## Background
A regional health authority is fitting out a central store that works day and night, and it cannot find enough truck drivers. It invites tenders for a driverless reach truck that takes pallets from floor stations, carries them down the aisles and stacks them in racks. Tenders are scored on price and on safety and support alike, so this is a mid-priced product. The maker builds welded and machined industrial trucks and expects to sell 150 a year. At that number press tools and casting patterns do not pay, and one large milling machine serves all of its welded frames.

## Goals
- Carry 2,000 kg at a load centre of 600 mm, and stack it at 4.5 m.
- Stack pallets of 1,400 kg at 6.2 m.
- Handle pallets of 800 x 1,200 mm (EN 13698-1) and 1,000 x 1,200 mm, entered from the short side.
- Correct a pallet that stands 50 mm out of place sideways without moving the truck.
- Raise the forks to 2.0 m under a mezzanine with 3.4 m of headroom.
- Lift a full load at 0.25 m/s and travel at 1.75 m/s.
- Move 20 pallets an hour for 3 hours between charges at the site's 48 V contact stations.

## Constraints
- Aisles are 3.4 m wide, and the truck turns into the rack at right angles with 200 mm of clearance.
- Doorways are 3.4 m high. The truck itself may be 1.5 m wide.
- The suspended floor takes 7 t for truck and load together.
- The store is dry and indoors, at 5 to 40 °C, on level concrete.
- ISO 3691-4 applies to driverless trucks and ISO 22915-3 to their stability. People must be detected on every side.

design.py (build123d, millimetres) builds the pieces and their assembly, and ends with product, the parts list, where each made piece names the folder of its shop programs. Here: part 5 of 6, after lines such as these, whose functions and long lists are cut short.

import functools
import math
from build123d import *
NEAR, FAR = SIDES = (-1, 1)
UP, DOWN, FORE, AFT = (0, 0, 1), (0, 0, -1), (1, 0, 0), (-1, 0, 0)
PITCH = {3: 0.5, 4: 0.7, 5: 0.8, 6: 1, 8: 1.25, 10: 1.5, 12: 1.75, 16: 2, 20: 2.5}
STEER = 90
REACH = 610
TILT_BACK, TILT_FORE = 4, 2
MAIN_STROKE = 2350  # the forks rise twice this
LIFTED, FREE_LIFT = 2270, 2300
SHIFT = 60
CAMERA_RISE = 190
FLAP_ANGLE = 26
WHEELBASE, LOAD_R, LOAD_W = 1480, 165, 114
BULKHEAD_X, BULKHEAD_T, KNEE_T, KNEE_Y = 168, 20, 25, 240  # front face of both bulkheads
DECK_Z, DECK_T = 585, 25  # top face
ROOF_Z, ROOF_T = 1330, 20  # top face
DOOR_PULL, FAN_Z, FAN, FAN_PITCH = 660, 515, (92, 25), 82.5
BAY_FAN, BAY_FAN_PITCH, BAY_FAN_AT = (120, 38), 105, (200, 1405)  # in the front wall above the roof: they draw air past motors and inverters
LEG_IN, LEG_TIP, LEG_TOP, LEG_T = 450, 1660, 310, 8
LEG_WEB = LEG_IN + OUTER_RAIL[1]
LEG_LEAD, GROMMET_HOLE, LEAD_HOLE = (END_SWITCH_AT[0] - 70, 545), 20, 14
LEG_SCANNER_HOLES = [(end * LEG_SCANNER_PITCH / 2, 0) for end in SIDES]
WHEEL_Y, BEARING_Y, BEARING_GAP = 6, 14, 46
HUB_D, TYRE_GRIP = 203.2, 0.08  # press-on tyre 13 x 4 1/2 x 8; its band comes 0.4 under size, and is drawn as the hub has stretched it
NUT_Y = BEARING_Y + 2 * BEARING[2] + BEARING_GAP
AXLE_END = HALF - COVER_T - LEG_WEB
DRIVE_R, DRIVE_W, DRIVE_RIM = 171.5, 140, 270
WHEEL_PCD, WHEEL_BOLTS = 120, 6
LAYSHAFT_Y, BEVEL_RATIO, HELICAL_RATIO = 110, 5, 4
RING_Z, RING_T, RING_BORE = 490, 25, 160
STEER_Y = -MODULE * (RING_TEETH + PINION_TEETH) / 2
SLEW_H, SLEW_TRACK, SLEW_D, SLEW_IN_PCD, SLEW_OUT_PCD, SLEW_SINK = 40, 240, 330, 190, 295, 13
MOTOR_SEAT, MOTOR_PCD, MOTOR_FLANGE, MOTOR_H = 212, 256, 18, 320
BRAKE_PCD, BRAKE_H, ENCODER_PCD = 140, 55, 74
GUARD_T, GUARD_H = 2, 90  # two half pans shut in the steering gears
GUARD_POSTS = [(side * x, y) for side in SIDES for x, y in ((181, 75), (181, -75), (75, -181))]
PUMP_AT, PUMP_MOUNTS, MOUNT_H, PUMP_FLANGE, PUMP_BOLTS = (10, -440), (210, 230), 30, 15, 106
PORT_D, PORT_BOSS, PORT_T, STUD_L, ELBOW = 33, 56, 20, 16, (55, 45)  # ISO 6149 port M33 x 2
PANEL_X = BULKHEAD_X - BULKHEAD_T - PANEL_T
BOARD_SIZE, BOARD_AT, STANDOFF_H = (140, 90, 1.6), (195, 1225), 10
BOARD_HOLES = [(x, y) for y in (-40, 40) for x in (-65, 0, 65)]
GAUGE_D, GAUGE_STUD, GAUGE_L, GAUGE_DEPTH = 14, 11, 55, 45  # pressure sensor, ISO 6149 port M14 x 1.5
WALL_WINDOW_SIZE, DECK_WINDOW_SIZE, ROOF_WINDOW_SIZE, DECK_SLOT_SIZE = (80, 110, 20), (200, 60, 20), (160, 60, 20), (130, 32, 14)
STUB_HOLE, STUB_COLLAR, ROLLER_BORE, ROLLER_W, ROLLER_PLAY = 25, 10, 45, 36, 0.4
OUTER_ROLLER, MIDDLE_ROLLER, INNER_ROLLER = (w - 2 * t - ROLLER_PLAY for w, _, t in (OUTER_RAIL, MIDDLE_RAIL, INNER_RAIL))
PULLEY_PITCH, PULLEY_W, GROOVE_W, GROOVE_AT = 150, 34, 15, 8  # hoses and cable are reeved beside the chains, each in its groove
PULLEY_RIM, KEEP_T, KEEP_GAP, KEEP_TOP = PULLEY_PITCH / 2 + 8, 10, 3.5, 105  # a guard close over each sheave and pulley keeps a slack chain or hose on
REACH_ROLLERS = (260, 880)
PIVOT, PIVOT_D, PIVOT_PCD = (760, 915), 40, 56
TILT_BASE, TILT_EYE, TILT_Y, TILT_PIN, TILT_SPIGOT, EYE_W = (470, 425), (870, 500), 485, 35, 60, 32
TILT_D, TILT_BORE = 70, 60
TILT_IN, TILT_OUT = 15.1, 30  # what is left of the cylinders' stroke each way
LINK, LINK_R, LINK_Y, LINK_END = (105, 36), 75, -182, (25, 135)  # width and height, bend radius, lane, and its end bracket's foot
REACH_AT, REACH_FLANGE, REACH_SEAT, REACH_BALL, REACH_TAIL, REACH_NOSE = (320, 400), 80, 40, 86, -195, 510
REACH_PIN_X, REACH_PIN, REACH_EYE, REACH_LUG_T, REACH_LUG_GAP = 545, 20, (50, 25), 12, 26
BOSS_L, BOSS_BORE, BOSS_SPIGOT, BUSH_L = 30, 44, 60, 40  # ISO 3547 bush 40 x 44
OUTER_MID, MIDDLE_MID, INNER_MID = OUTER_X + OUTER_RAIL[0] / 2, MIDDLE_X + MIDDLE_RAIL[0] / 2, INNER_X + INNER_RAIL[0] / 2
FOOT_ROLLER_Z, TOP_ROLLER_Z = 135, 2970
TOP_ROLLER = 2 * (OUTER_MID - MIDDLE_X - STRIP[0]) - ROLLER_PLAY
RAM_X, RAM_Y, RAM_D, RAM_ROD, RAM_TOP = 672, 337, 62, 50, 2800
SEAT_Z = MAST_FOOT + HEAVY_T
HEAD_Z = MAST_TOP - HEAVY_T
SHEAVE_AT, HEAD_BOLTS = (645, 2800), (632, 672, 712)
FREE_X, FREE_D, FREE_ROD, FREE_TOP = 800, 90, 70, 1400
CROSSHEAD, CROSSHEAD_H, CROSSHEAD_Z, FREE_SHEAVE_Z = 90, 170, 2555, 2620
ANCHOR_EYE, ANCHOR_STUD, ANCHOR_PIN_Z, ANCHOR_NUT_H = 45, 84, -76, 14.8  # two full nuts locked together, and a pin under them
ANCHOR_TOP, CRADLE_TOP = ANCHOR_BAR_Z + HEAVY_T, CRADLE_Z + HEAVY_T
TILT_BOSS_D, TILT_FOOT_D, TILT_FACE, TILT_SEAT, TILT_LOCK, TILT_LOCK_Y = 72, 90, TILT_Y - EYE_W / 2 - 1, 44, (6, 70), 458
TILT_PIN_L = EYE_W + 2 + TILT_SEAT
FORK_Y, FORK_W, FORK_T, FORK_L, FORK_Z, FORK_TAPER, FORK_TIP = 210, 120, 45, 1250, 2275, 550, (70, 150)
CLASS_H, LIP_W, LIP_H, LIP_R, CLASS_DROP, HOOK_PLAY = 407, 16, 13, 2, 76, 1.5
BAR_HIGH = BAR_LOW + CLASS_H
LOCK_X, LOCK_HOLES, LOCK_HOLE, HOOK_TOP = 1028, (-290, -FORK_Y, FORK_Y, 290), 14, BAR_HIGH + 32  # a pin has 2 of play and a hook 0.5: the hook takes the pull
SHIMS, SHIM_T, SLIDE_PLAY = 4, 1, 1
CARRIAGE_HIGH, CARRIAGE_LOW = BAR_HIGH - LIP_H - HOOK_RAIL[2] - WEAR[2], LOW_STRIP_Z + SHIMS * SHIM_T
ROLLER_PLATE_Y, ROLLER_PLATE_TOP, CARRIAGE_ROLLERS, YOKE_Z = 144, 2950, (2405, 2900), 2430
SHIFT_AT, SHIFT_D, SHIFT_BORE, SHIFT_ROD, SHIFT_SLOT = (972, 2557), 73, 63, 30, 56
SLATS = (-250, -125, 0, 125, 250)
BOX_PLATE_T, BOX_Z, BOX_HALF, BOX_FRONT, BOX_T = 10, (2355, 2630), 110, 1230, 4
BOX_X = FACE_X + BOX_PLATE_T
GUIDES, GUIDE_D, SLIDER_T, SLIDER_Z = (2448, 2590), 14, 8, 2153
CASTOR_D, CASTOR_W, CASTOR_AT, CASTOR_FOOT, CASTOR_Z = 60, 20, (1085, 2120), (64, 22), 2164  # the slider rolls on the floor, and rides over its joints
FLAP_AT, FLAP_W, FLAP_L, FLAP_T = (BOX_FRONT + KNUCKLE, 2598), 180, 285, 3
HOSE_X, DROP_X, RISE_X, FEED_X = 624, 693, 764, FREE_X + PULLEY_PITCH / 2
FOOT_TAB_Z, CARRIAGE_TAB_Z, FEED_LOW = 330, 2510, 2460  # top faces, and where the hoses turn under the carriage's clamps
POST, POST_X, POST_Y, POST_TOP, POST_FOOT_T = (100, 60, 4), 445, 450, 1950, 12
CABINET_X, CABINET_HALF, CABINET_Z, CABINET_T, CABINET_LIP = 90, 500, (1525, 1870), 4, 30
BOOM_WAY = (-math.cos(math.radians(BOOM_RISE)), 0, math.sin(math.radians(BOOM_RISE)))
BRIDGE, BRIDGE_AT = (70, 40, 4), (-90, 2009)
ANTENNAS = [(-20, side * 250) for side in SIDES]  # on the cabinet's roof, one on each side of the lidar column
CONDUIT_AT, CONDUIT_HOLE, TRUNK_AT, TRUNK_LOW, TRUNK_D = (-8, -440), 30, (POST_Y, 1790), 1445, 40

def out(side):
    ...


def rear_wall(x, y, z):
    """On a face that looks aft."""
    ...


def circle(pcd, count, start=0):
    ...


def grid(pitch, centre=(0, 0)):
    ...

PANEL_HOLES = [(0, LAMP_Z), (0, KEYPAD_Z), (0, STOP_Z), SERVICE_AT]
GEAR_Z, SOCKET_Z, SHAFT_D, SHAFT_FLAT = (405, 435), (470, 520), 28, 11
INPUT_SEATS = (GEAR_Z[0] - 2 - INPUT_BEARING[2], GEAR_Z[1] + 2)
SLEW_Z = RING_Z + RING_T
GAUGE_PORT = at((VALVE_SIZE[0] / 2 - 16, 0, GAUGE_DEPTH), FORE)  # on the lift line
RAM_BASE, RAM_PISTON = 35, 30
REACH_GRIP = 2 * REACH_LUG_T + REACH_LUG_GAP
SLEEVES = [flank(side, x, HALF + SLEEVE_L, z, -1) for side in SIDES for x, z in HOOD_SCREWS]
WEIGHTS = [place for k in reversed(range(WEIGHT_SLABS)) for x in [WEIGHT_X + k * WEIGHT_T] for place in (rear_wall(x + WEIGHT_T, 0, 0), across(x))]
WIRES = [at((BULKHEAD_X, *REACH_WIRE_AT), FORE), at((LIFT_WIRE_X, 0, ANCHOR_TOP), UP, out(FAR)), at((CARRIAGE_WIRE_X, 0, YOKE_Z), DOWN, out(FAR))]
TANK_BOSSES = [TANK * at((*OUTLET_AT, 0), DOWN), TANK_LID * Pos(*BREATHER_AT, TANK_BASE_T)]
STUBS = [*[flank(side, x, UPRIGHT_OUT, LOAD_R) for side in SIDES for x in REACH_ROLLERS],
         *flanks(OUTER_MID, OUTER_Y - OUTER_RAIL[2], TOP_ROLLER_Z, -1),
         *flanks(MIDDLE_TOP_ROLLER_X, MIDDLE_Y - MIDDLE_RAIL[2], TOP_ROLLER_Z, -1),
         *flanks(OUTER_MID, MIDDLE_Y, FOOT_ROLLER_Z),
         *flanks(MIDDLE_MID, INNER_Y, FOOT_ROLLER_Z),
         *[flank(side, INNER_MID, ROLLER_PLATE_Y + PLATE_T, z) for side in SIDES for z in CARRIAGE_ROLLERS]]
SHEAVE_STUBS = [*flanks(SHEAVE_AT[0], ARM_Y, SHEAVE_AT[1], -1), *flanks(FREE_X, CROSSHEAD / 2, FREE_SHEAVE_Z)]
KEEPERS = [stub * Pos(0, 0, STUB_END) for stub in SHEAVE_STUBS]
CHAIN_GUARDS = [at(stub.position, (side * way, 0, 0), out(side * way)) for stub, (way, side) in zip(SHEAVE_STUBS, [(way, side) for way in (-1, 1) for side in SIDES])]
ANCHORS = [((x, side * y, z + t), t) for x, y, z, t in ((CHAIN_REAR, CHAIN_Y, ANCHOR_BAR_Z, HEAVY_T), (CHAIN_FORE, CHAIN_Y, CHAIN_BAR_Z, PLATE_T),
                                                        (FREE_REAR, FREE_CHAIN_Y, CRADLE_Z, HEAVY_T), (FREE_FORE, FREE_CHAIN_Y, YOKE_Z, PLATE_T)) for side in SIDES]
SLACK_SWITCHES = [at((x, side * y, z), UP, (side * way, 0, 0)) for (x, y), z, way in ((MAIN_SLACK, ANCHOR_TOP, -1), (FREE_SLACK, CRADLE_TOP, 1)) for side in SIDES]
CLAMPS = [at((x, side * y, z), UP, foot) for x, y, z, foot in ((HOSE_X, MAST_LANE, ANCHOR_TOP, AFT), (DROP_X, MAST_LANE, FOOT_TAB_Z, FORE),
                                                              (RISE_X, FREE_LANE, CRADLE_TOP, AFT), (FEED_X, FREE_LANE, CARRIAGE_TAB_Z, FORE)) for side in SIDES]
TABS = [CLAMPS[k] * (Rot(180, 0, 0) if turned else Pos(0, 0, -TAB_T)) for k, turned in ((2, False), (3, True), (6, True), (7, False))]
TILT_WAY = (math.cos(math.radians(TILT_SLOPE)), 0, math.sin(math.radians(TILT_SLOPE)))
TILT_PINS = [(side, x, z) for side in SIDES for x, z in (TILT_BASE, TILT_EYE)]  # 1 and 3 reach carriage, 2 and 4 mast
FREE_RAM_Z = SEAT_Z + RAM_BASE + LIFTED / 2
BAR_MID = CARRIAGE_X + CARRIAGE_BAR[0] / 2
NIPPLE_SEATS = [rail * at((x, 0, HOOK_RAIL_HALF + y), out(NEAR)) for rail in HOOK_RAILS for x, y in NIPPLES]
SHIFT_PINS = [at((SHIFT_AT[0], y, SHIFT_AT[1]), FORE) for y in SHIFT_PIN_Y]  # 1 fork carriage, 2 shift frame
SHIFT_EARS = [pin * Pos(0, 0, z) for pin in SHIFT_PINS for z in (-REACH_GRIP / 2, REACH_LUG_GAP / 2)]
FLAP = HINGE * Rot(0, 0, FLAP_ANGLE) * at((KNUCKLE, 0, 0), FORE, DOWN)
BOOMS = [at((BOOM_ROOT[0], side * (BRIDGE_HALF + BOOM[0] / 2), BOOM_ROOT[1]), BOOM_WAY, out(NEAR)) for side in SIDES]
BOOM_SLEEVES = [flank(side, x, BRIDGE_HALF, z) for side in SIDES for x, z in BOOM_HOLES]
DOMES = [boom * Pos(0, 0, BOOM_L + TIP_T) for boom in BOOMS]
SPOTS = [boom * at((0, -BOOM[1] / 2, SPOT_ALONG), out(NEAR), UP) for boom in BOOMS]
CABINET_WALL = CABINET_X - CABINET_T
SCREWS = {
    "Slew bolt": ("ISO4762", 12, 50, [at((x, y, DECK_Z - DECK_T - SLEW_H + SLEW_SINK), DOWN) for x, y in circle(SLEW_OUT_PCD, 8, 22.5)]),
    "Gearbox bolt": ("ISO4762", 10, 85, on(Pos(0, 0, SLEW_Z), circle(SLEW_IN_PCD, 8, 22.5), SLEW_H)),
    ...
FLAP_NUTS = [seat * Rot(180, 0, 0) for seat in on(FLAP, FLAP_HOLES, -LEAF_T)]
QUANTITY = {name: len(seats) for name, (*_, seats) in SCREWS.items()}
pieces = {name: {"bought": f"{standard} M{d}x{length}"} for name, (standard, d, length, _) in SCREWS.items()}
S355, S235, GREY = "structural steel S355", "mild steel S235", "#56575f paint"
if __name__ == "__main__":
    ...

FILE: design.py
    def made(material, finish, quantities):
        for name, quantity in quantities.items():
            QUANTITY[name] = quantity
            pieces[name] = {"folder": name.lower().replace(" ", "_"), "material": material, "finish": finish}

    def bought(name, quantity, article, finish="black plastic", kg=None, threads=(), material=None):
        QUANTITY[name] = quantity
        pieces[name] = {"bought": article, "finish": finish, **({"grams": round(1000 * kg)} if kg else {}), **({"threads": list(threads)} if threads else {}), **({"material": material} if material else {})}

    def thread(d, start, end, points=((0, 0),), male=False, pitch=None):
        return [{"male": male, "d": d, "pitch": pitch or PITCH[d], "from": [x, y, start], "to": [x, y, end]} for x, y in points]

    made(S355, GREY, {
        "Deck": 1, "Near side plate": 1, "Far side plate": 1, "Knee": 2, "Bulkhead": 1, "Roof": 1, "Leg channel": 2, "Leg nose": 4, "Stub axle": 2, "Leg top": 2, "Leg floor": 2, "Wheel arch": 2, "Arch cheek": 2,
        "Shoe post": 2, "Stabiliser shoe": 2, "Carriage stop": 2, "Shift ear": len(SHIFT_EARS), "Tilt boss": 2, "Tilt anchor boss": 2,
        "Upright": 2, "Cross plate": 1, "Cross beam": 2, "Reach lug": 2, "Outer rail": 2, "Mast foot": 1, "Mast cheek": 2, "Pivot tie": 1, "Pivot boss": 2, "Fish plate": 2, "Tie tube": 1,
        "Anchor bar": 1, "Crown plate": 2, "Top tie": 1, "Near middle rail": 1, "Far middle rail": 1, "Track strip": 4, "Middle tie": 2, "Head arm": 2, "Head plate": 1,
        "Near inner rail": 1, "Far inner rail": 1, "Inner tie": 1, "Inner top tie": 1, "Ram seat": 1, "Chain bar": 1, "Cradle": 1, "Crosshead": 1, "Roller plate": 2, "Carriage bar": 2, "Chain yoke": 1,
        "Upper fork bar": 1, "Lower fork bar": 1, "Fork lip": 2, "Hook rail": 2, "Stile": 1, "Shift lug": 1, "End plate": 2, "Box plate": 1, "Pallet stop": 2, "Camera slider": 1})
    made(S235, GREY, {
        "Skirt": 1, "Scanner shelf": 2, "Counterweight": len(WEIGHTS), "Chain shelf": 1, "Chain guard": len(CHAIN_GUARDS), "Door sill": 2, "Door lintel": 2, "Wheel cover": 2, "Front wall": 1, "Door": 2,
        "Tank base": 1, "Tank wall": 2, "Tank lid": 1, "Tank boss": 2, "Guard floor": 2, "Guard wall": 2, "Tray": 1, "Clamp tab": len(TABS), "Tube cap": 2, "Backrest": 1, "Backrest rail": 1, "Slat": len(SLATS), "Sensor box": 1, "Box lid": 1,
        "Post foot": 2, "Post": 2, "Post cap": 2, "Web": 2, "Boom": 2, "Boom tip": 2, "Bridge": 1, "Lidar column": 1, "Lidar plate": 1,
        "Cabinet shell": 1, "Cabinet end": 2, "Cabinet door": 1})
    made(S355, "steel", {"Roller stub": len(STUBS), "Sheave stub": 4, "Bearing spacer": 2})
    made(S355, GREY, {"Wheel hub": 2})
    made(S235, "zinc steel", {"Keeper": len(KEEPERS)})
    made("steel C45", "blackened steel", {"Ring gear": 1, "Steering pinion": 1})
    made("alloy steel 42CrMo4", "blackened steel", {"Pivot pin": 2})
    made("alloy steel 42CrMo4", "zinc steel", {"Tilt pin": len(TILT_PINS)})
    made("galvanised steel DX51D", "zinc steel", {"Shim": SHIMS})
    made("acetal (POM)", "black plastic", {"Side pad": len(STUBS), "Wear strip": 2})
    made("brass C360", "brass", {"Guide bush": 2})
    made("brass C360", "nickel", {"Hood sleeve": len(SLEEVES)})
    made("aluminium 5052-H32", "aluminium", {"Controller panel": 1})
    made("aluminium 5052-H32", GREY, {"Flap": 1})
    made("ABS", "#f0d21e plastic", {"Hood": 1})
    made("FR4", "green", {"Valve board": 1})
    pieces["Stub axle"]["threads"] = thread(50, AXLE_END - 8, NUT_Y - 1, male=True, pitch=1.5)

    TYRE, CAST, ORANGE, CHROME = "#8a4a22 plastic", "#2c2c30 paint", "#ff9a1e plastic", "chrome"
    bought("Load tyre", 2, f"polyurethane press-on tyre {2 * LOAD_R} x {LOAD_W} x {HUB_D} on a steel band", TYRE, 11)
    for ring in ("inner", "outer"):
        bought(f"Bearing {ring} ring", 4, "ball bearing 6212-2RS", "steel", 0.39)
    bought("Axle nut", 2, "locknut KM10, M50 x 1.5, self-locking", "steel", 0.14, thread(50, 0, 11, pitch=1.5))
    bought("Fan", 2, "fan 92 x 25 with finger guard, 24 V 3 W", kg=0.1, threads=thread(4, 25, 0, grid((FAN_PITCH, FAN_PITCH))))
    bought("Bay fan", 2, "fan 120 x 38 with finger guard, 300 m3/h, 24 V 20 W", kg=0.33, threads=thread(4, 0, BAY_FAN[1], grid((BAY_FAN_PITCH, BAY_FAN_PITCH))))
    bought("Door magnet", 4, "MAGNET 10x3", "steel")
    bought("Side edge", 2, "safety contact edge 85 x 25, 1274 long, on its aluminium rail", "#2a2a2c plastic", 2.4)
    bought("Rear edge", 1, "safety contact edge 85 x 25, bent to drawing, on its aluminium rail", "#2a2a2c plastic", 3)
    bought("Charge contacts", 1, "AGV charging contact plate, two poles, 200 A", "#2f8f5a plastic", 1.6)
    bought("Safety scanner", 2, "safety laser scanner 275 deg, 24 V 4 W", kg=0.7)
    bought("Leg scanner", 2, "compact safety laser scanner 270 deg, 60 x 60 x 86, 24 V 4 W", kg=0.25, threads=thread(5, 0, 13, LEG_SCANNER_HOLES))
    bought("Upright switch", 1, "inductive proximity switch 18, flanged, 8 mm range, 24 V", "steel", 0.1)
    bought("End switch", 2, "inductive proximity switch, block type, 25 mm range, 24 V", kg=0.12)
    bought("Draw wire encoder", len(WIRES), "draw-wire encoder 3 m with M4 end stud, two channels, CANopen Safety, 24 V", kg=0.6)
    for ring in ("inner", "outer"):
        bought(f"Slew {ring} ring", 1, "four-point slewing bearing 160 x 330 x 48, sealed", "steel", 9)
    GEARBOX = "helical and bevel wheel gearbox 20:1, oil bath, splined input in two 6008 bearings, output on taper roller bearings"
    bought("Gearbox", 1, GEARBOX, CAST, 48, thread(10, RING_Z, RING_Z - 26, circle(SLEW_IN_PCD, 8, 22.5)))
    bought("Gearbox input", 1, GEARBOX, "steel", 1.1)
    for ring in ("inner", "outer"):
        bought(f"Input {ring} ring", len(INPUT_SEATS), GEARBOX, "steel", 0.1)
    bought("Layshaft", 1, GEARBOX, "steel", 6)
    bought("Wheel flange", 1, GEARBOX, "steel", 10, thread(16, 10, 40, circle(WHEEL_PCD, WHEEL_BOLTS)))
    bought("Drive rim", 1, "polyurethane drive wheel 343 x 140 on an iron rim", CAST, 18)
    bought("Drive tyre", 1, "polyurethane drive wheel 343 x 140 on an iron rim", TYRE, 6)
    bought("Traction motor", 1, "AC traction motor 48 V 8 kW, 2200 rpm", CAST, 42, thread(8, MOTOR_H, MOTOR_H - 18, circle(BRAKE_PCD, 3)))
    bought("Traction rotor", 1, "AC traction motor 48 V 8 kW, 2200 rpm", "steel", 18)
    bought("Brake", 1, "spring-applied brake 80 N m, 24 V 55 W", "steel", 7, thread(4, BRAKE_H, BRAKE_H - 10, circle(ENCODER_PCD, 2)))
    bought("Motor encoder", 1, "hollow-shaft safety encoder PL d, 1024 lines, two outputs, 24 V", "aluminium", 0.3)
    SERVO_UNIT = "servo motor 48 V 0.75 kW with planetary gearbox 50:1 and absolute safety encoder"
    bought("Steering servo", 1, SERVO_UNIT, "aluminium", 8)
    bought("Steering shaft", 1, SERVO_UNIT, "steel", 1.2, thread(10, 1, 25))
    bought("Pinion washer", 1, "washer DIN 440, M10", "zinc steel", 0.02)
    bought("Rubber mount", 4, "rubber-metal mount 40 x 30, M8, type B", kg=0.08, threads=thread(8, 0, -20, male=True) + thread(8, MOUNT_H, MOUNT_H - 13))
    bought("Pump motor", 1, "AC pump motor 48 V 15 kW S3, with speed sensor", CAST, 68, thread(10, 0, 22, circle(PUMP_BOLTS, 2)))
    bought("Gear pump", 1, "gear pump 16 cm3, 21 MPa, SAE A flange", "aluminium", 4)
    bought("Return filter", 1, "tank-top return filter 10 um, 60 l/min, with its flange gasket", "aluminium", 1.2)
    PORT = thread(PORT_D, 0, -STUD_L, male=True, pitch=2)
    bought("Breather", 1, "filler breather M33 x 2 with dipstick", "red plastic", 0.1, PORT)
    bought("Tank outlet", 1, "adjustable run tee M33 x 2 with O-ring and drain plug, to hose DN25", "zinc steel", 0.4, PORT)
    bought("Valve block", 1, "proportional valve block, 4 sections, 8 coils 12 ohm 1.2 A for current control on 24 V, relief 17 MPa, port reliefs and load-holding valves", "steel", 16,
           [{"male": False, "d": GAUGE_D, "pitch": 1.5, "from": list(GAUGE_PORT.position), "to": list((GAUGE_PORT * Pos(0, 0, -GAUGE_STUD - 3)).position)}])
    bought("Pressure sensor", 1, "pressure transducer 25 MPa, two channels 4 to 20 mA, M14 x 1.5 with O-ring, 24 V", "steel", 0.12, thread(GAUGE_D, 0, -GAUGE_STUD, male=True, pitch=1.5))
    bought("Roller track", 2, "battery roller track 310 x 50 x 22, steel rollers, 600 kg", "zinc steel", 1.3)
    bought("Battery", 1, "LiFePO4 traction battery 48 V 300 Ah in a weighted steel case with lifting eyes, with BMS protection and thermistors", CAST, 550)
    bought("Inverter", 2, "AC motor controller 48 V 450 A, CANopen, safe torque off", kg=4.2)
    bought("Steering controller", 1, "servo drive 48 V 50 A, CANopen, safe torque off", kg=0.9)
    bought("Converter", 1, "isolated DC-DC converter 48 V to 24 V 500 W, enable input, fused outputs", "aluminium", 1.1)
    bought("Contactor", 1, "main contactor 48 V 400 A, coil 24 V", kg=0.9)
    bought("Main fuse", 1, "ANL fuse 355 A in its holder", kg=0.3)
    bought("Branch fuses", 1, "fuse block with fuses of 40, 15 and 10 A, 58 V", kg=0.15)
    bought("Key relay", 1, "key relay 58 V 20 A with a pre-charge resistor 22 ohm 50 W, coil 24 V", kg=0.2)
    bought("Brake relay", 1, "two-channel safety relay, force-guided, a contact in each pole 24 V 6 A, feedback contact and varistor", "yellow plastic", 0.2)
    for name, quantity, d, height, finish, kg in (("Board", len(BOARD_HOLES), 3, STANDOFF_H, "brass", 0.002), ("Guard", len(GUARD_POSTS), 5, GUARD_H, "zinc steel", 0.04)):
        bought(f"{name} spacer", quantity, f"hexagon spacer M{d} x {height}, male and female", finish, kg, thread(d, 0, -2 * d, male=True) + thread(d, height, height - 2 * d))
    REACH_UNIT, TILT_UNIT = f"hydraulic cylinder 50/32 x {REACH}, double acting, cushioned, with ball seat and spherical eye", f"hydraulic cylinder {TILT_BORE}/32 x 45, double acting, spherical eyes"
    MAIN_UNIT, FREE_UNIT = f"hydraulic lift cylinder {RAM_ROD} x {MAIN_STROKE} with top lug and burst valve", f"hydraulic lift cylinder {FREE_ROD} x {FREE_LIFT // 2} with top lug, burst valve and position sensor"
    SHIFT_UNIT = f"hydraulic cylinder {SHIFT_BORE}/{SHIFT_ROD} x {2 * SHIFT}, double acting, with spherical eyes and position sensor"
    bought("Reach barrel", 1, REACH_UNIT, GREY, 9)
    bought("Reach seat", 1, REACH_UNIT, GREY, 1.9)
    bought("Reach rod", 1, REACH_UNIT, CHROME, 5)
    for name, quantity in (("Reach", 1), ("Shift", len(SHIFT_PINS))):
        bought(f"{name} nut", quantity, "ISO7040 M16", "zinc steel")
        bought(f"{name} pin", quantity, f"shoulder screw ISO 7379 {REACH_PIN} x {REACH_GRIP}, M16, 12.9", "blackened steel", 0.23, thread(16, -REACH_GRIP - 22, -REACH_GRIP, male=True))
    bought("Tilt barrel", 2, TILT_UNIT, GREY, 7)
    bought("Tilt rod", 2, TILT_UNIT, CHROME, 2)
    bought("Main barrel", 2, MAIN_UNIT, GREY, 19, thread(16, 0, 27))
    bought("Main plunger", 2, MAIN_UNIT, CHROME, 44, thread(16, HEAD_Z - SEAT_Z - RAM_BASE, HEAD_Z - SEAT_Z - RAM_BASE - 34))
    bought("Free barrel", 1, FREE_UNIT, GREY, 24, thread(16, 0, 27))
    bought("Free plunger", 1, FREE_UNIT, CHROME, 38, thread(16, CROSSHEAD_Z - FREE_RAM_Z, CROSSHEAD_Z - FREE_RAM_Z - 34))
    bought("Shift barrel", 1, SHIFT_UNIT, GREY, 4)
    bought("Shift rod", 1, SHIFT_UNIT, CHROME, 2.6)
    bought("Anchor nut", 2 * len(ANCHORS), "ISO4032 M16", "zinc steel")  # class 10: one alone bears 165 kN, more than its chain
    bought("Anchor pin", len(ANCHORS), "spring pin ISO 8752 4 x 28", "blackened steel", 0.002)
    bought("Tilt lock pin", len(TILT_PINS), f"spring pin ISO 8752 {TILT_LOCK[0]} x {TILT_LOCK[1]}", "blackened steel", 0.01)
    bought("Grease nipple", len(NIPPLE_SEATS), "grease nipple DIN 71412 A, M8 x 1", "zinc steel", 0.005, thread(8, 0, -5.5, male=True, pitch=1))
    bought("Fork", 2, f"forged fork arm {FORK_W} x {FORK_T} x {FORK_L}, ISO 2328 class 2A, proof-tested to ISO 2330 for 1,000 kg at 750", "#34343a paint", 68,
           [{"male": False, "d": 12, "pitch": PITCH[12], "from": [LOCK_X, HOOK_TOP, FORK_W / 2], "to": [LOCK_X, BAR_HIGH - LIP_H + 1, FORK_W / 2]}], "alloy steel 42CrMo4")
    for part, finish, kg in (("fork", "zinc steel", 0.1), ("wheel", "black plastic", 0.07)):
        bought(f"Castor {part}", 1, f"side-mounted fixed castor {CASTOR_D} x {CASTOR_W}, polyamide wheel on a ball bearing", finish, kg)
    bought("Chain end", 2, f"end bracket with strain relief, sold with its energy chain {LINK[0]} x {LINK[1]}, R{LINK_R}, 840 long", "zinc steel", 0.25)
    bought("Flap nut", 2, "ISO10511 M4", "zinc steel")
    bought("Pivot bush", 2, f"wrapped PTFE-lined bush {PIVOT_D} x {BOSS_BORE} x {BUSH_L}, ISO 3547", "steel", 0.08)
    # Rollers are picked from graded sizes to suit their channel. Rollers, sheaves and pulleys turn on races of their own; each is one solid that stands still
    for size, quantity, diameter, kg in (("Large", 6, OUTER_ROLLER, 3.4), ("Medium", 2, MIDDLE_ROLLER, 2.7), ("Small", 4, INNER_ROLLER, 1.9), ("Top", 4, TOP_ROLLER, 1.4)):
        bought(f"{size} roller", quantity, f"mast guide roller bearing {ROLLER_BORE} x {diameter:g} x {ROLLER_W}, sealed", "steel", kg)
    bought("Chain sheave", 4, f"leaf chain sheave bearing {ROLLER_BORE} x 124 x {ROLLER_W}, sealed", "steel", 1.9)
    bought("Hose pulley", 4, f"polyamide twin-groove hose pulley {2 * PULLEY_RIM:g} x {PULLEY_W} on a sealed bearing sleeve", kg=0.7)
    bought("Hose clamp", len(CLAMPS), "twin hose clamp on a foot, for lines of 10 to 16", "zinc steel", 0.1)
    bought("Manifold", 1, "hydraulic distributor block, five ways, 21 MPa", "zinc steel", 2.2)
    bought("Sensor hub", 1, "sensor hub IP67 with CANopen Safety and Ethernet ports, 24 V 4 A", kg=0.35)
    bought("Chain anchor", len(ANCHORS), "leaf chain anchor bolt M16, 10.9, for LH1044, with pin and adjusting nut", "zinc steel", 0.28, thread(16, -ANCHOR_STUD, -5, male=True))
    bought("Slack switch", len(SLACK_SWITCHES), "slack-chain safety switch with sprung roller lever, two contacts, 24 V", "yellow plastic", 0.09)
    bought("Mast lamp", 2, "amber LED flasher 24 V 3 W", ORANGE, 0.12)
    bought("Marker lamp", 1, "amber LED marker lamp 24 V 1 W", "#3a342a plastic", 0.03)
    bought("Inclinometer", 1, "inclinometer, two channels, CANopen Safety, 24 V", kg=0.15)
    bought("Fork lock pin", 2, "index plunger M12 with 10 mm pin", "steel", 0.07, thread(12, 0, BAR_HIGH - LIP_H - HOOK_TOP + 2, male=True))
    bought("Flap switch", 1, "proximity switch M12 x 1 with a collar, 8 mm range on all metals, 24 V", "steel", 0.05, thread(12, 0, -45, male=True, pitch=1))
    bought("Switch nut", 1, "thin nut M12 x 1", "steel", 0.004, thread(12, 0, 4, pitch=1))
    for leaf in ("Hinge leaf", "Flap leaf"):
        bought(leaf, 1, "spring hinge 74 x 56, opening with 1 N m", "steel", 0.05)
    bought("Camera", 1, "3D time-of-flight camera, Ethernet, 24 V 8 W", "#4a4d58 paint", 0.6)
    bought("Lidar", 1, "navigation lidar 360 deg, Ethernet, 24 V 10 W", "#4a4d58 paint", 1.1)
    bought("Signal tower", 1, "LED signal tower, red, amber and green, with buzzer, 24 V 5 W", "#dfe6e2 plastic", 0.4)
    bought("Obstacle sensor", 2, "3D obstacle lidar, Ethernet, 24 V 7 W", "#1e2c5a plastic", 0.3)
    bought("Blue spot", 2, "blue LED warning spot 24 V 6 W", "#55587a paint", 0.3)
    bought("Touch screen", 1, "touch panel 10 inch, Ethernet, 24 V 10 W", kg=1.1)
    bought("Computer", 1, "fanless navigation computer, CAN and Ethernet, 24 V 45 W", "aluminium", 2.4)
    bought("Safety controller", 1, "safety controller PL d with encoder, analogue and CANopen Safety inputs and relay outputs, 24 V 12 W", "yellow plastic", 1)
    bought("Radio switch", 1, "Ethernet switch with WLAN client and two antenna sockets, 24 V 10 W", "aluminium", 0.6)
    STEM = thread(22, -1, -35, male=True, pitch=1.5)
    bought("Beacon", 2, "amber LED beacon 88, for a 22.5 hole, 24 V 3 W", ORANGE, 0.15, STEM)
    bought("Keypad", 2, "plate with key switch and reset button, for a 22.5 hole", "#d8d8d8 plastic", 0.15, STEM)
    bought("Stop button", 2, "emergency stop button 40, two NC contacts", "red plastic", 0.08, STEM)
    bought("Antenna", len(ANTENNAS), "WLAN dome antenna 2.4 and 5 GHz, 80 x 35, for a 22.5 hole, with its coaxial lead", kg=0.12, threads=STEM)
    bought("Service socket", 2, "Ethernet service socket with a cap, for a 22.5 hole", "aluminium", 0.03, STEM)

    for name, quantity, hole, wall in (("Cabinet", 2, TRUNK_D, CABINET_T), ("Top", 1, CONDUIT_HOLE, CABINET_T), ("Bridge", 2, CONDUIT_HOLE, BRIDGE[2]), ("Post", 4, TRUNK_D, POST[2]),
                                       ("Leg", 4, GROMMET_HOLE, LEG_T), ("Box", 1, GROMMET_HOLE, BOX_PLATE_T)):
        bought(f"{name} grommet", quantity, f"rubber grommet for a {hole} hole in {wall} mm", "black rubber", 0.005, material="rubber EPDM")
    for name, quantity, (width, height, _), wall in (("Deck", 2, DECK_WINDOW_SIZE, DECK_T), ("Slot", 2, DECK_SLOT_SIZE, DECK_T), ("Roof", 2, ROOF_WINDOW_SIZE, ROOF_T), ("Bulkhead", 1, WALL_WINDOW_SIZE, BULKHEAD_T)):
        bought(f"{name} edging", quantity, f"rubber edging for {wall} mm plate, cut to a window {width} x {height}", "black rubber", 0.05, material="rubber NBR")
    bought("Boom sleeve", len(BOOM_SLEEVES), "spacer sleeve for M8, 8.4 x 12 x 30", "zinc steel", 0.014)
    bought("Boom plug", 2, "ribbed tube plug 50 x 30", kg=0.01, material="LDPE")
    bought("Stop collar", 2, "emergency stop collar 70", "yellow plastic", 0.006)
    bought("Panel nut", 2 * len(PANEL_HOLES) + len(ANTENNAS), "panel nut M22 x 1.5", kg=0.004, threads=thread(22, 0, 7, pitch=1.5))

    def pick(name, *numbers):
        return [f"{name}-{k}" for k in numbers]

    def every(*names):
        return [copy for name in names for copy in pick(name, *range(1, QUANTITY[name] + 1))]

    # ------------------------------------------------------------ joins: MAG welds, made before painting
    # Track strips, fork lips, stubs and bosses are bevelled and welded through, the rest with fillets; bevels and beads are not drawn
    def join(kind, *pairs):
        """Each pair is two names or lists of copies; the shorter list is spread evenly over the longer."""
        lists = [[every(part) if isinstance(part, str) else part for part in pair] for pair in pairs]
        return [[a[k * len(a) // count], b[k * len(b) // count], kind] for a, b in lists for count in [max(len(a), len(b))] for k in range(count)]

    side_plates, middle_rails, inner_rails = (every(f"Near {name}", f"Far {name}") for name in ("side plate", "middle rail", "inner rail"))
    fork_bars, stubs, pads = every("Upper fork bar", "Lower fork bar"), every("Roller stub"), every("Side pad")
    rollers = [*pick("Large roller", 1, 2, 3, 4), *every("Top roller"), *pick("Large roller", 5, 6), *every("Medium roller", "Small roller")]
    joins = [
        *join("weld", *[(name, side_plates) for name in ("Deck", "Knee", "Bulkhead", "Roof", "Skirt", "Scanner shelf", "Leg top", "Leg floor", "Wheel arch", "Door sill", "Door lintel")],
              ("Knee", "Deck"), ("Bulkhead", "Deck"), ("Roof", "Bulkhead"), ("Scanner shelf", "Knee"), ("Shoe post", "Knee"), ("Shoe post", "Scanner shelf"), ("Tray", "Knee"),
              *[(name, "Leg channel") for name in ("Knee", "Leg nose", "Leg top", "Leg floor", "Wheel arch", "Arch cheek", "Stub axle")],
              *[(name, "Wheel arch") for name in ("Arch cheek", "Leg top", "Leg floor")],
              ("Tank wall", "Tank base"), ("Tank wall", "Tank lid"), (pick("Tank wall", 1), pick("Tank wall", 2)), ("Tank boss", every("Tank base", "Tank lid")), ("Guard wall", "Guard floor"),
              ("Cross plate", "Upright"), *[([beam], "Upright") for beam in every("Cross beam")], ("Reach lug", "Cross plate"), ("Chain shelf", "Cross plate"), ("Tilt anchor boss", "Upright"), (stubs[:4], "Upright"),
              *[(name, "Outer rail") for name in ("Mast foot", "Mast cheek", "Fish plate", "Anchor bar", "Crown plate", stubs[4:6])],
              ("Pivot tie", "Mast cheek"), ("Pivot boss", "Mast cheek"), ("Tilt boss", "Mast cheek"), ("Tie tube", "Fish plate"), ("Tube cap", "Tie tube"), ("Anchor bar", "Fish plate"), ("Top tie", "Crown plate"),
              *[(part, middle_rails) for part in (pick("Track strip", 1, 2), pick("Middle tie", 1), pick("Middle tie", 2), "Head arm", stubs[6:8], stubs[8:10])], (pick("Sheave stub", 1, 2), "Head arm"),
              (pick("Chain guard", 1, 2), "Head arm"), (pick("Chain guard", 3, 4), "Crosshead"), ("Pallet stop", "Box plate"),
              *[(part, inner_rails) for part in (pick("Track strip", 3, 4), "Inner tie", "Inner top tie", "Ram seat", "Chain bar", "Cradle", pick("Clamp tab", 1, 2), stubs[10:12])],
              ("Ram seat", "Inner tie"), ("Chain bar", "Inner tie"), (pick("Sheave stub", 3, 4), "Crosshead"),
              *[(part, "Roller plate") for part in (pick("Carriage bar", 1), pick("Carriage bar", 2), "Chain yoke", pick("Clamp tab", 3, 4), stubs[12:])],
              *[(part, fork_bars) for part in ("Fork lip", "Hook rail", "Stile", "Shift lug")], (pick("Shift ear", 1, 2), pick("Roller plate", 1)), (pick("Shift ear", 3, 4), "Shift lug"),
              ("Backrest rail", "Backrest"), ("Slat", "Backrest"), ("Slat", "Backrest rail"), ("Box lid", "Sensor box"),
              ("Post foot", "Post"), ("Post cap", "Post"), ("Web", "Post"), ("Web", "Cabinet shell"), ("Cabinet end", "Cabinet shell"), ("Boom", "Web"), ("Boom tip", "Boom"), ("Bridge", "Boom"),
              ("Lidar column", "Bridge"), ("Lidar plate", "Lidar column")),
        *join("press", ("Load tyre", "Wheel hub"), ("Bearing outer ring", "Wheel hub"), ("Pivot bush", "Pivot boss"), (rollers, stubs), (pads, stubs), ("Chain sheave", "Sheave stub"), ("Boom plug", "Boom"),
              ("Anchor pin", "Chain anchor"), ("Tilt lock pin", "Tilt pin"), (pick("Tilt lock pin", 1, 3), "Tilt anchor boss"), (pick("Tilt lock pin", 2, 4), "Tilt boss")),
        *join("glue", ("Door magnet", "Door lintel")),
    ]

    # ------------------------------------------------------------ order of assembly
    def put(what, way=UP, travel=60):
        return [{"put": every(what) if isinstance(what, str) else what, "from": list(way), "travel": travel}]

    def first(*what):
        return [{"put": list(what)}]

    def both(what, travel=60, way=1):
        """The near half of the copies from the near side, and the far half from the far side; from the middle, if way is -1."""
        names = every(what) if isinstance(what, str) else what
        return [step for side, half in zip(SIDES, (names[:len(names) // 2], names[len(names) // 2:])) for step in put(half, out(side * way), travel)]

    def along(names, seats, travel):
        """Each copy along the axis of its seat."""
        ways = {}
        for name, seat in zip(names, seats):
            ways.setdefault(tuple(round(v, 4) + 0.0 for v in Plane(seat).z_dir), []).append(name)
        return [step for way, group in ways.items() for step in put(group, way, travel)]

    def fasten(name, *numbers):
        _, _, length, seats = SCREWS[name]
        numbers = numbers or range(1, len(seats) + 1)
        return along(pick(name, *numbers), [seats[k - 1] for k in numbers], length + 5)

    def aside(name, steps, way=UP, travel=100, path=None):
        return [{"group": name, "steps": steps}, *([{"put": [f"@{name}"], "path": path}] if path else put([f"@{name}"], way, travel))]

    def on_stubs(start, end):
        return [*along(rollers[start:end], STUBS[start:end], 40), *along(pads[start:end], STUBS[start:end], 15)]

    def weld_stubs(start, end):
        return along(stubs[start:end], STUBS[start:end], 15)

    def sheaves(*numbers):
        seats = [SHEAVE_STUBS[k - 1] for k in numbers]
        return [*along(pick("Chain sheave", *numbers), seats, 40), *along(pick("Keeper", *numbers), seats, 10), *along(pick("Hose pulley", *numbers), seats, 10), *fasten("Pulley bolt", *numbers)]

    def anchors(*numbers):
        stand = ANCHOR_STUD + 1 - min(ANCHORS[k - 1][1] for k in numbers)
        return [*put(pick("Chain anchor", *numbers), UP, ANCHOR_STUD + 4), *put(pick("Anchor nut", *numbers), DOWN, stand),
                *put(pick("Anchor nut", *[k + len(ANCHORS) for k in numbers]), DOWN, stand - 14), *put(pick("Anchor pin", *numbers), AFT, 25)]

    def clamps(*numbers):
        return [{"put": pick(name, *numbers), "path": [[0, 0, 45], [-200, 0, 0]]} for name in ("Hose clamp", "Clamp screw")]

    def shift_pin(k):
        return [*put(pick("Shift pin", k), FORE, 120), *put(pick("Shift nut", k), AFT, 24)]

    def slack_switches(k):
        return [*put(pick("Slack switch", k, k + 1), AFT, 70), *put(pick("Slack switch screw", *range(2 * k - 1, 2 * k + 3)), UP, 125)]

    def load_wheel(k, side):
        bearing = lambda n: pick("Bearing inner ring", n) + pick("Bearing outer ring", n)
        return aside(f"load wheel {k}", [*first(f"Wheel hub-{k}"), *put(pick("Load tyre", k), out(side), 120), *put(bearing(2 * k - 1), out(-side), 35),
                                         *put(pick("Bearing spacer", k), out(side), 90), *put(bearing(2 * k), out(side), 45)], out(side), 140)

    chassis = [
        *first("Deck-1"), *put("Knee", DOWN), *put("Bulkhead"), *put("Roof"), *put("Leg channel", FORE), *put("Leg nose", FORE), *both("Stub axle", 25), *both("Leg floor"), *put("Arch cheek"), *put("Leg top", UP, 100),
        *both("Wheel arch"), *put("Scanner shelf", AFT), *put("Shoe post", DOWN), *put("Tray", FORE), *both(side_plates), *put("Skirt", AFT, 200), *both("Door sill"), *both("Door lintel"),
        *put(every("Deck edging", "Slot edging", "Roof edging", "Leg grommet"), UP, 30), *put("Bulkhead edging", FORE, 25)]
    wheels = [*load_wheel(1, NEAR), *load_wheel(2, FAR), *both("Axle nut", 30), *both("Wheel cover", 20), *fasten("Cover screw")]
    weights = [*[step for k, side in enumerate(SIDES, 1) for step in aside(f"counterweight {k}", [*first(f"Counterweight-{k}"), *put(pick("Counterweight", k + 2), AFT), *put(pick("Counterweight", k + 4), AFT)],
                                                                         path=[[0, -side * 65, 0], [0, 0, -450]])], *fasten("Weight bolt")]
    drive = [
        *put(every("Slew inner ring", "Slew outer ring"), DOWN, 500), *fasten("Slew bolt"), *put("Guard spacer", DOWN, 500),
        *aside("drive unit", [*first(*every("Gearbox", "Gearbox input", "Input inner ring", "Input outer ring", "Layshaft", "Wheel flange")), *put(every("Drive rim", "Drive tyre"), out(NEAR), 160), *fasten("Wheel bolt"), *put("Ring gear")], DOWN, 520),
        *fasten("Gearbox bolt"), *put(every("Traction motor", "Traction rotor"), UP, 200), *fasten("Motor bolt"), *put("Brake", UP, 90), *fasten("Brake screw"), *put("Motor encoder", UP, 35), *fasten("Encoder screw"),
        *put(every("Steering servo", "Steering shaft"), UP, 110), *fasten("Servo screw"), *put("Steering pinion", DOWN, 40), *put("Pinion washer", DOWN, 10), *fasten("Pinion screw"),
        *[step for k, way in ((1, 1), (2, -1)) for step in aside(f"gear guard {k}", [*first(f"Guard floor-{k}"), *put(pick("Guard wall", k))],
                                                                  path=[[way * 90, 0, 0], [0, 30, 0], [way * 450, 0, 0]])], *fasten("Guard screw")]
    power = [
        *put("Brake relay", AFT), *fasten("Relay screw"), *put("Rubber mount", UP, 25), *aside("power pack", [*first("Pump motor-1"), *put("Gear pump", DOWN, 20), *fasten("Pump screw")], UP, 140), *fasten("Mount screw"),
        *aside("controllers", [*first("Controller panel-1"), *put(every("Inverter", "Steering controller", "Converter", "Contactor", "Main fuse", "Branch fuses", "Key relay"), AFT), *fasten("Controller screw"),
                               *put("Board spacer", AFT, 10), *put("Valve board", AFT, 20), *fasten("Board screw")], AFT, 200), *fasten("Panel screw"),
        *aside("tank", [*first("Tank base-1"), *put(pick("Tank wall", 1)), *put(pick("Tank wall", 2)), *put("Tank lid"), *along(every("Tank boss"), TANK_BOSSES, 20),
                        *put("Return filter", UP, 190), *fasten("Filter screw"), *put("Breather", UP, 20)], path=[[0, 0, 40], [-300, 0, 0]]),
        *fasten("Tank screw"), *put("Tank outlet", DOWN, 25), *aside("valves", [*first("Valve block-1"), *put("Pressure sensor", out(NEAR), 15)], AFT, 150), *fasten("Valve screw"),
        *put("Safety scanner", DOWN, 150), *fasten("Scanner screw"), *put("Stabiliser shoe", AFT, 250), *fasten("Shoe screw"),
        *put(every("Reach barrel", "Reach seat", "Reach rod"), FORE, 380), *fasten("Reach bolt"), *put(pick("Draw wire encoder", 1), FORE), *fasten("Wire screw", 1, 2),
        *put("End switch"), *fasten("Switch screw", 1, 2, 3, 4), *put(pick("Chain end", 1)), *fasten("Chain end screw", 1, 2),
        *put("Roller track", UP, 20), *put("Track screw", UP, 80), *put("Battery", FORE, 340), *fasten("Battery bolt"),
        *aside("front wall", [*first("Front wall-1"), *put("Bay fan", AFT), *fasten("Bay fan screw")], FORE, 60), *fasten("Wall screw")]
    fork_carriage = [
        *first("Chain yoke-1"), *both("Roller plate"), *put("Carriage bar", FORE), *put(pick("Shift ear", 1, 2), out(NEAR)), *put(pick("Clamp tab", 3, 4)), *weld_stubs(12, 16), *on_stubs(12, 16), *anchors(7, 8), *clamps(7, 8),
        *put(pick("Wear strip", 1)), *[step for shim in every("Shim") for step in put([shim], DOWN)], *put(pick("Wear strip", 2), DOWN), *fasten("Wear screw"),
        {"put": every("Shift barrel", "Shift rod"), "path": [[0, 58, 0], [100, 0, 0]]}, *shift_pin(1), *put(pick("Draw wire encoder", 3), DOWN, 100), *fasten("Wire screw", 5, 6)]
    inner_mast = [
        *first("Near inner rail-1"), *put("Ram seat", DOWN), *put("Far inner rail", FORE), *put(every("Inner tie", "Inner top tie"), AFT), *put("Chain bar", AFT), *put("Cradle", AFT), *both(pick("Track strip", 3, 4)),
        *put(pick("Clamp tab", 1, 2), AFT), *weld_stubs(10, 12), *on_stubs(10, 12), *anchors(3, 4, 5, 6), *clamps(3, 4, 5, 6), *slack_switches(3),
        *put(every("Free barrel", "Free plunger"), FORE, 200), *fasten("Ram foot bolt", 3), *fasten("Ram lug bolt", 3), *aside("fork carriage", fork_carriage, UP, 720),
        *aside("crosshead", [*first("Crosshead-1"), *both(pick("Sheave stub", 3, 4), 15), *put(pick("Chain guard", 3, 4)), *sheaves(3, 4)], UP, 100), *fasten("Crosshead bolt"),
        *put("Carriage stop", FORE, 150), *fasten("Stop bolt")]
    middle_mast = [
        *first("Near middle rail-1"), *put("Middle tie", AFT), *put("Far middle rail", FORE), *put("Head arm", AFT), *both(pick("Track strip", 1, 2)),
        *weld_stubs(6, 10), *both(pick("Sheave stub", 1, 2), 15, -1), *put(pick("Chain guard", 1, 2)), *on_stubs(6, 10), *aside("inner mast", inner_mast, DOWN, 3000)]
    mast = [
        *first("Mast foot-1"), *put("Outer rail", FORE, 120), *both("Mast cheek"), *put("Pivot tie", AFT), *both("Pivot boss", 20), *both("Tilt boss", 25), *both("Fish plate"),
        *put("Tie tube", out(NEAR), 800), *both("Tube cap"), *put("Anchor bar", AFT, 100), *both("Crown plate"), *put("Top tie", AFT, 120), *weld_stubs(4, 6), *on_stubs(4, 6), *both("Pivot bush", 45),
        *aside("middle mast", middle_mast, DOWN, 3000), *sheaves(1, 2), *anchors(1, 2), *clamps(1, 2), *slack_switches(1), *put(pick("Draw wire encoder", 2)), *fasten("Wire screw", 3, 4),
        *[step for k in (1, 2) for step in put(pick("Main barrel", k) + pick("Main plunger", k), UP, 2950)], *fasten("Ram foot bolt", 1, 2), *fasten("Ram lug bolt", 1, 2),
        *put("Head plate"), *fasten("Head bolt"), *fasten("Ram head bolt"), *both("Mast lamp"), *put("Inclinometer", AFT), *fasten("Mast screw"), *put("Marker lamp", out(NEAR)), *fasten("Switch screw", 7, 8)]
    reach_carriage = [
        *first("Upright-1"), *put(every("Cross beam", "Cross plate"), out(FAR)), *put(pick("Upright", 2), out(FAR)), *put(every("Reach lug", "Chain shelf"), AFT), *both("Tilt anchor boss", 25), *weld_stubs(0, 4), *on_stubs(0, 4),
        *put(pick("Chain end", 2)), *fasten("Chain end screw", 3, 4), *put(every("Manifold", "Sensor hub"), AFT), *fasten("Manifold screw"),
        *aside("mast", mast, FORE, 420), *both("Pivot pin", 70), *fasten("Pivot screw"), *put("Upright switch", out(NEAR)), *fasten("Switch screw", 5, 6),
        *[step for k, side in enumerate(SIDES, 1) for step in put(pick("Tilt barrel", k) + pick("Tilt rod", k), out(side), 40)], *both("Tilt pin", TILT_PIN_L + 5), *put("Tilt lock pin", UP, 75)]
    forks = [
        *aside("shift frame", [*first("Lower fork bar-1"), *put(every("Stile", "Shift lug")), *put("Upper fork bar"), *put("Fork lip", FORE), *put("Hook rail", AFT),
                               *put(pick("Shift ear", 3, 4), out(NEAR))], out(FAR), 800), *shift_pin(2),
        *along(every("Grease nipple"), NIPPLE_SEATS, 10),
        *both("Fork", 240), *put("Fork lock pin", UP, 60), *both("End plate"), *fasten("End bolt"),
        *aside("backrest", [*first("Backrest-1"), *put("Backrest rail", FORE), *put("Slat", FORE)], UP, 170), *fasten("Backrest bolt"), *fasten("Backrest screw"),
        *aside("pallet stops", [*first("Box plate-1"), *put("Pallet stop", FORE)], FORE), *fasten("Box screw", 1, 2), *put("Box grommet", FORE, 15), *put("Camera slider", FORE), *put("Guide bush", FORE, 15), *fasten("Guide screw"),
        *put("Camera", FORE), *put(every("Castor fork", "Castor wheel"), FORE), *fasten("Camera screw"),
        *aside("sensor box", [*first("Sensor box-1"), *put("Box lid"), *put("Flap switch", FORE, 50), *put("Switch nut", AFT, 50),
                              *aside("pallet flap", [*first("Hinge leaf-1", "Flap leaf-1"), *along(["Flap-1"], [FLAP], 20), *fasten("Flap screw"), *along(every("Flap nut"), FLAP_NUTS, 10)], FORE, 40),
                              *fasten("Hinge screw")], FORE, 200), *fasten("Box screw", 3, 4, 5, 6)]
    sensor_frame = [
        *first("Cabinet shell-1"), *both("Cabinet end"), *put("Web", FORE), *put("Post", FORE, 120), *put("Post foot", DOWN), *put("Post cap"), *both("Boom"), *both("Boom sleeve", 35), *fasten("Boom screw"), *along(every("Boom tip"), BOOMS, 20),
        *put("Bridge"), *put("Lidar column"), *put("Lidar plate"), *put("Boom plug", [-v for v in BOOM_WAY], 16), *put("Cabinet grommet", FORE, 10), *put("Top grommet", UP, 10), *put("Bridge grommet", DOWN, 10), *put("Post grommet", AFT, 10),
        *put(every("Lidar", "Signal tower")), *along(every("Obstacle sensor"), DOMES, 20), *along(every("Blue spot"), SPOTS, 20),
        *fasten("Lidar screw"), *fasten("Lamp screw"), *both("Beacon", 40), *both("Keypad", 40), *both("Stop collar", 10), *both("Stop button", 40), *both("Service socket", 40),
        *both(pick("Panel nut", 1, 2, 3, 5, 6, 7), 40, -1), *[{"put": pick("Panel nut", k), "path": [[0, -side * 70, 0], [0, 0, 60], [-100, 0, 0]]} for side, k in zip(SIDES, (4, 8))],
        *put("Antenna", UP, 40), *put(pick("Panel nut", 9, 10), DOWN, 40), *put(every("Computer", "Safety controller", "Radio switch"), AFT, 200), *fasten("Computer screw"), *put("Cabinet door", AFT), *fasten("Cabinet screw"), *put("Touch screen", AFT, 40), *fasten("Screen screw")]
    covers = [
        *both("Door magnet", 10), *[step for k, side in enumerate(SIDES, 1) for step in aside(f"door {k}", [*first(f"Door-{k}"), *put(pick("Fan", k), out(-side)), *fasten("Fan screw", *range(4 * k - 3, 4 * k + 1))], out(side), 40)],
        *fasten("Door screw"), *put("Charge contacts", out(FAR)), *fasten("Charge screw"), *both("Side edge"), *put("Rear edge", AFT, 300), *fasten("Edge screw"), *put("Hood", AFT, 850), *both("Hood sleeve", 12), *fasten("Hood screw")]
    order = [*chassis, *wheels, *weights, *drive, *power, *aside("sensor frame", sensor_frame, UP, 200), *fasten("Post bolt"),
             *aside("reach carriage", reach_carriage, FORE, 1500), {"put": ["Reach pin-1"], "path": [[0, 0, 700], [0, 500, 0]]}, {"put": ["Reach nut-1"], "path": [[0, 0, -25], [0, -REACH_AT[0], 0], [0, 0, 780], [0, 800, 0]]},
             *put("Leg scanner", FORE, 70), *fasten("Leg scanner screw"), *forks, *covers]

    # ------------------------------------------------------------ what moves as one
    def on_stub(start, end):
        return stubs[start:end] + rollers[start:end] + pads[start:end]

    def on_sheave(*numbers):
        return [copy for name in ("Sheave stub", "Chain sheave", "Keeper", "Hose pulley", "Pulley bolt", "Chain guard") for copy in pick(name, *numbers)]

    def anchored(*numbers):
        return [copy for name in ("Chain anchor", "Anchor nut", "Anchor pin", "Hose clamp", "Clamp screw") for copy in pick(name, *numbers)] + pick("Anchor nut", *[k + len(ANCHORS) for k in numbers])

    def watched(k):
        return pick("Slack switch", k, k + 1) + pick("Slack switch screw", *range(2 * k - 1, 2 * k + 3))

    def pinned(*numbers):
        return pick("Tilt pin", *numbers) + pick("Tilt lock pin", *numbers)

    bodies = {
        "chassis": ["Deck-1"],
        "drive unit": every("Gearbox", "Input outer ring", "Ring gear", "Slew inner ring", "Gearbox bolt"),
        "drive wheel": every("Wheel flange", "Drive rim", "Drive tyre", "Wheel bolt"),
        "layshaft": every("Layshaft"),
        "traction rotor": every("Traction rotor", "Gearbox input", "Input inner ring"),
        "steering pinion": every("Steering shaft", "Steering pinion", "Pinion washer", "Pinion screw"),
        **{f"{name} load wheel": pick("Wheel hub", k) + pick("Load tyre", k) + pick("Bearing outer ring", 2 * k - 1, 2 * k) for k, name in ((1, "near"), (2, "far"))},
        "reach carriage": [*every("Upright", "Cross plate", "Cross beam", "Tilt anchor boss", "Pivot pin", "Pivot screw", "Reach lug", "Reach rod", "Reach pin", "Reach nut", "Manifold", "Sensor hub", "Manifold screw"), *on_stub(0, 4), *pinned(1, 3),
                           "Chain shelf-1", "Chain end-2", *pick("Chain end screw", 3, 4), "Upright switch-1", *pick("Switch screw", 5, 6)],
        **{f"{name} tilt {part}": pick(f"Tilt {part}", k) for k, name in ((1, "near"), (2, "far")) for part in ("barrel", "rod")},
        "outer mast": [*every("Outer rail", "Mast foot", "Mast cheek", "Pivot tie", "Pivot boss", "Pivot bush", "Tilt boss", "Fish plate", "Tie tube", "Tube cap", "Anchor bar", "Crown plate", "Top tie",
                              "Main barrel", "Mast lamp", "Inclinometer", "Mast screw"), *on_stub(4, 6), *anchored(1, 2), *watched(1), *pinned(2, 4), *pick("Ram foot bolt", 1, 2), *pick("Ram lug bolt", 1, 2),
                       "Draw wire encoder-2", *pick("Wire screw", 3, 4), "Marker lamp-1", *pick("Switch screw", 7, 8)],
        "middle mast": [*middle_rails, *pick("Track strip", 1, 2), *every("Middle tie", "Head arm", "Head plate", "Head bolt", "Ram head bolt", "Main plunger"), *on_stub(6, 10), *on_sheave(1, 2)],
        "inner mast": [*inner_rails, *pick("Track strip", 3, 4), *every("Inner tie", "Inner top tie", "Carriage stop", "Stop bolt", "Ram seat", "Chain bar", "Cradle", "Free barrel"), "Ram foot bolt-3", "Ram lug bolt-3", *pick("Clamp tab", 1, 2),
                       *on_stub(10, 12), *anchored(3, 4, 5, 6), *watched(3)],
        "crosshead": [*every("Free plunger", "Crosshead", "Crosshead bolt"), *on_sheave(3, 4)],
        "fork carriage": [*every("Roller plate", "Carriage bar", "Wear strip", "Shim", "Wear screw", "Chain yoke", "Shift barrel"), *pick("Clamp tab", 3, 4), *on_stub(12, 16), *anchored(7, 8),
                          *pick("Shift ear", 1, 2), "Shift pin-1", "Shift nut-1", "Draw wire encoder-3", *pick("Wire screw", 5, 6)],
        "forks": [*fork_bars, *pick("Shift ear", 3, 4), "Shift pin-2", "Shift nut-2",
                  *every("Fork lip", "Hook rail", "Grease nipple", "Stile", "Shift lug", "Shift rod", "Fork", "Fork lock pin", "End plate", "End bolt", "Backrest", "Backrest rail", "Slat", "Backrest bolt",
                         "Backrest screw", "Box plate", "Pallet stop", "Box screw", "Box grommet", "Sensor box", "Box lid", "Flap switch", "Switch nut", "Hinge leaf", "Hinge screw", "Guide bush", "Guide screw")],
        "camera": every("Camera slider", "Camera", "Castor fork", "Camera screw"),
        "castor": every("Castor wheel"),
        "flap": every("Flap", "Flap leaf", "Flap screw", "Flap nut"),
    }

    def joint(name, kind, parent, child, point, axis, limits=None, **more):
        return {"name": name, "type": kind, "on": parent, "moves": child, "at": list(point), "axis": list(axis), **({"range": list(limits)} if limits else {}), **more}

    ACROSS, FREE_LEFT, CAMERA_UP = out(FAR), FREE_LIFT - LIFTED, {"camera": CAMERA_RISE}
    joints = [
        joint("steering", "hinge", "chassis", "drive unit", (0, 0, SLEW_Z + SLEW_H / 2), UP, (-STEER, STEER)),
        joint("traction", "hinge", "drive unit", "drive wheel", (0, 0, DRIVE_R), ACROSS),
        joint("layshaft", "hinge", "drive unit", "layshaft", (0, LAYSHAFT_Y, GEAR_Z[0]), UP),
        joint("traction rotor", "hinge", "drive unit", "traction rotor", (0, 0, GEAR_Z[0]), UP),
        joint("steering pinion", "hinge", "chassis", "steering pinion", (0, STEER_Y, DECK_Z), UP),
        *[joint(f"{name} load wheel", "hinge", "chassis", f"{name} load wheel", (WHEELBASE, side * (LEG_WEB + WHEEL_Y + LOAD_W / 2), LOAD_R), ACROSS) for side, name in zip(SIDES, ("near", "far"))],
        joint("reach", "slide", "chassis", "reach carriage", (REACH_ROLLERS[1], 0, LOAD_R), FORE, (0, REACH)),
        joint("tilt", "hinge", "reach carriage", "outer mast", (PIVOT[0], 0, PIVOT[1]), ACROSS, (-TILT_BACK, TILT_FORE)),
        *[step for side, name in zip(SIDES, ("near", "far")) for base in [(TILT_BASE[0], side * TILT_Y, TILT_BASE[1])] for step in (
            joint(f"{name} tilt barrel", "hinge", "reach carriage", f"{name} tilt barrel", base, ACROSS),
            joint(f"{name} tilt rod", "slide", f"{name} tilt barrel", f"{name} tilt rod", base, TILT_WAY, (-TILT_IN, TILT_OUT)))],
        joint("main lift", "slide", "outer mast", "middle mast", (OUTER_MID, 0, FOOT_ROLLER_Z), UP, (0, MAIN_STROKE)),
        joint("inner lift", "slide", "middle mast", "inner mast", (MIDDLE_MID, 0, FOOT_ROLLER_Z), UP, (0, MAIN_STROKE)),
        joint("free lift", "slide", "inner mast", "fork carriage", (INNER_MID, 0, CARRIAGE_ROLLERS[0]), UP, (-LIFTED, FREE_LEFT)),
        joint("free ram", "slide", "inner mast", "crosshead", (FREE_X, 0, FREE_TOP), UP, (-LIFTED / 2, FREE_LEFT / 2), after=CAMERA_UP),
        joint("side shift", "slide", "fork carriage", "forks", (BAR_MID, 0, CARRIAGE_HIGH), ACROSS, (-SHIFT, SHIFT)),
        joint("camera", "slide", "forks", "camera", (BOX_X, 0, GUIDES[0]), UP, (0, CAMERA_RISE), holds_by="load"),  # it hangs by its weight, and the floor pushes it up
        joint("castor", "hinge", "camera", "castor", (CASTOR_AT[0], 0, CASTOR_AT[1]), ACROSS),
        joint("flap", "hinge", "forks", "flap", (FLAP_AT[0], 0, FLAP_AT[1]), ACROSS, (0, FLAP_ANGLE), holds_by=["Hinge leaf-1", "Flap leaf-1"]),  # the hinge's spring holds it out, and the pallet pushes it back
    ]

    def stops(name, limits, *between):
        return [{"joint": name, "at": limit, "between": list(between)} for limit in limits]

    # ------------------------------------------------------------ chains, hoses and wiring
    # Between chassis and reach carriage five hoses and two cables lie side by side in an energy chain, clamped in both its end brackets; of its links only the two side bands are drawn
    # The hoses that flex there and over the pulleys are thermoplastic, SAE 100R18, for 21 MPa and a radius of 51 (DN10) or 32 (DN6); the cables are chain grade, for 7.5 diameters. All bend at 75.
    # One cable hangs free between carriage and shift frame; crimped ends, plugs and ties are left out
    BLACK, RED, PHASE, LEAD, DATA = "black rubber", "red plastic", "orange plastic", "#303034 plastic", "#26343a plastic"

    def cable(d, finish, *way, radius=None):
        """Straight runs between corners, which are rounded to four diameters; a body's name says what the next corners are clipped to, and a number how they are rounded."""
        corners, radii, body = [], [], "chassis"
        for item in way:
            if isinstance(item, str):
                body = item
            elif isinstance(item, int):
                radius = item
            else:
                corners.append((body, Vector(item)))
                radii.append(radius or 4 * d)
        legs = [b - a for (_, a), (_, b) in zip(corners, corners[1:])]
        want = [0, *[r * math.tan(math.radians(a.get_angle(b)) / 2) for r, a, b in zip(radii[1:], legs, legs[1:])], 0]
        room = [min(1, (leg.length - 1) / (a + b + 1e-9)) for leg, a, b in zip(legs, want, want[1:])]
        back = [w * min(a, b) for w, a, b in zip(want, [1, *room], [*room, 1])]
        through = []
        for k, leg in enumerate(legs):
            unit = leg.normalized()
            for (body, corner), step in ((corners[k], back[k]), (corners[k + 1], -back[k + 1])):
                point = [round(v, 2) for v in corner + unit * step]
                if not through or math.dist(point, through[-1][1]) > 1.5:
                    through.append([body, point, [round(v, 4) for v in unit]])
        return {"d": d, "finish": finish, "through": through}

    def over(body, x, y, z, pitch):
        """Up the rear side of a sheave and down its front."""
        return [body, (x - pitch / 2, y, z + pitch / 2), (x + pitch / 2, y, z + pitch / 2)]

    def stud(size, centre, count, k, wall=PANEL_X):
        return tuple((rear_wall(wall, *centre) * Pos((k + 0.5 - count / 2) * (size[0] - 40) / count, 16 - size[1] / 2, size[2] + 14)).position)

    def plug(size, centre, dy=0, wall=PANEL_X):
        """A socket in the top of a unit."""
        return (wall - 28, centre[0] + dy, centre[1] + size[1] / 2)

    def moved(point, x=None, y=None, z=None):
        return tuple(old if new is None else new for old, new in zip(point, (x, y, z)))

    def strap(d, finish, a, b, **lane):
        return cable(d, finish, a, moved(a, **lane), moved(b, **lane), b)

    def to_cabinet(side, lane, size, centre, dy):
        """Into a post, up inside it, across to the cabinet and down into a unit; ten lanes lie round one in the middle of the holes."""
        u, v = [(0, 0), *circle(25, 10)][lane]
        y, end = side * POST_Y + u, plug(size, centre, dy, CABINET_WALL)
        return [(POST_X - 130, y, TRUNK_LOW + v), (POST_X - v, y, TRUNK_LOW + v), (POST_X - v, y, TRUNK_AT[1] - v), (35, y, TRUNK_AT[1] - v), moved(end, z=1835), end]

    def reeved(y, last):
        """From the anchor bar over the middle mast's pulley to the inner mast's foot."""
        rear, fore = (SHEAVE_AT[0] + way * PULLEY_PITCH / 2 for way in SIDES)
        return ["outer mast", (HOSE_X - 49, y, 1060), (HOSE_X, y, 1200), (HOSE_X, y, ANCHOR_TOP + 40), "middle mast", (rear, y, SHEAVE_AT[1] - 30),
                *over("middle mast", SHEAVE_AT[0], y, SHEAVE_AT[1], PULLEY_PITCH), (fore, y, SHEAVE_AT[1] - 30), "inner mast", (DROP_X, y, FOOT_TAB_Z + 45), (DROP_X, y, last[0][2]), *last]
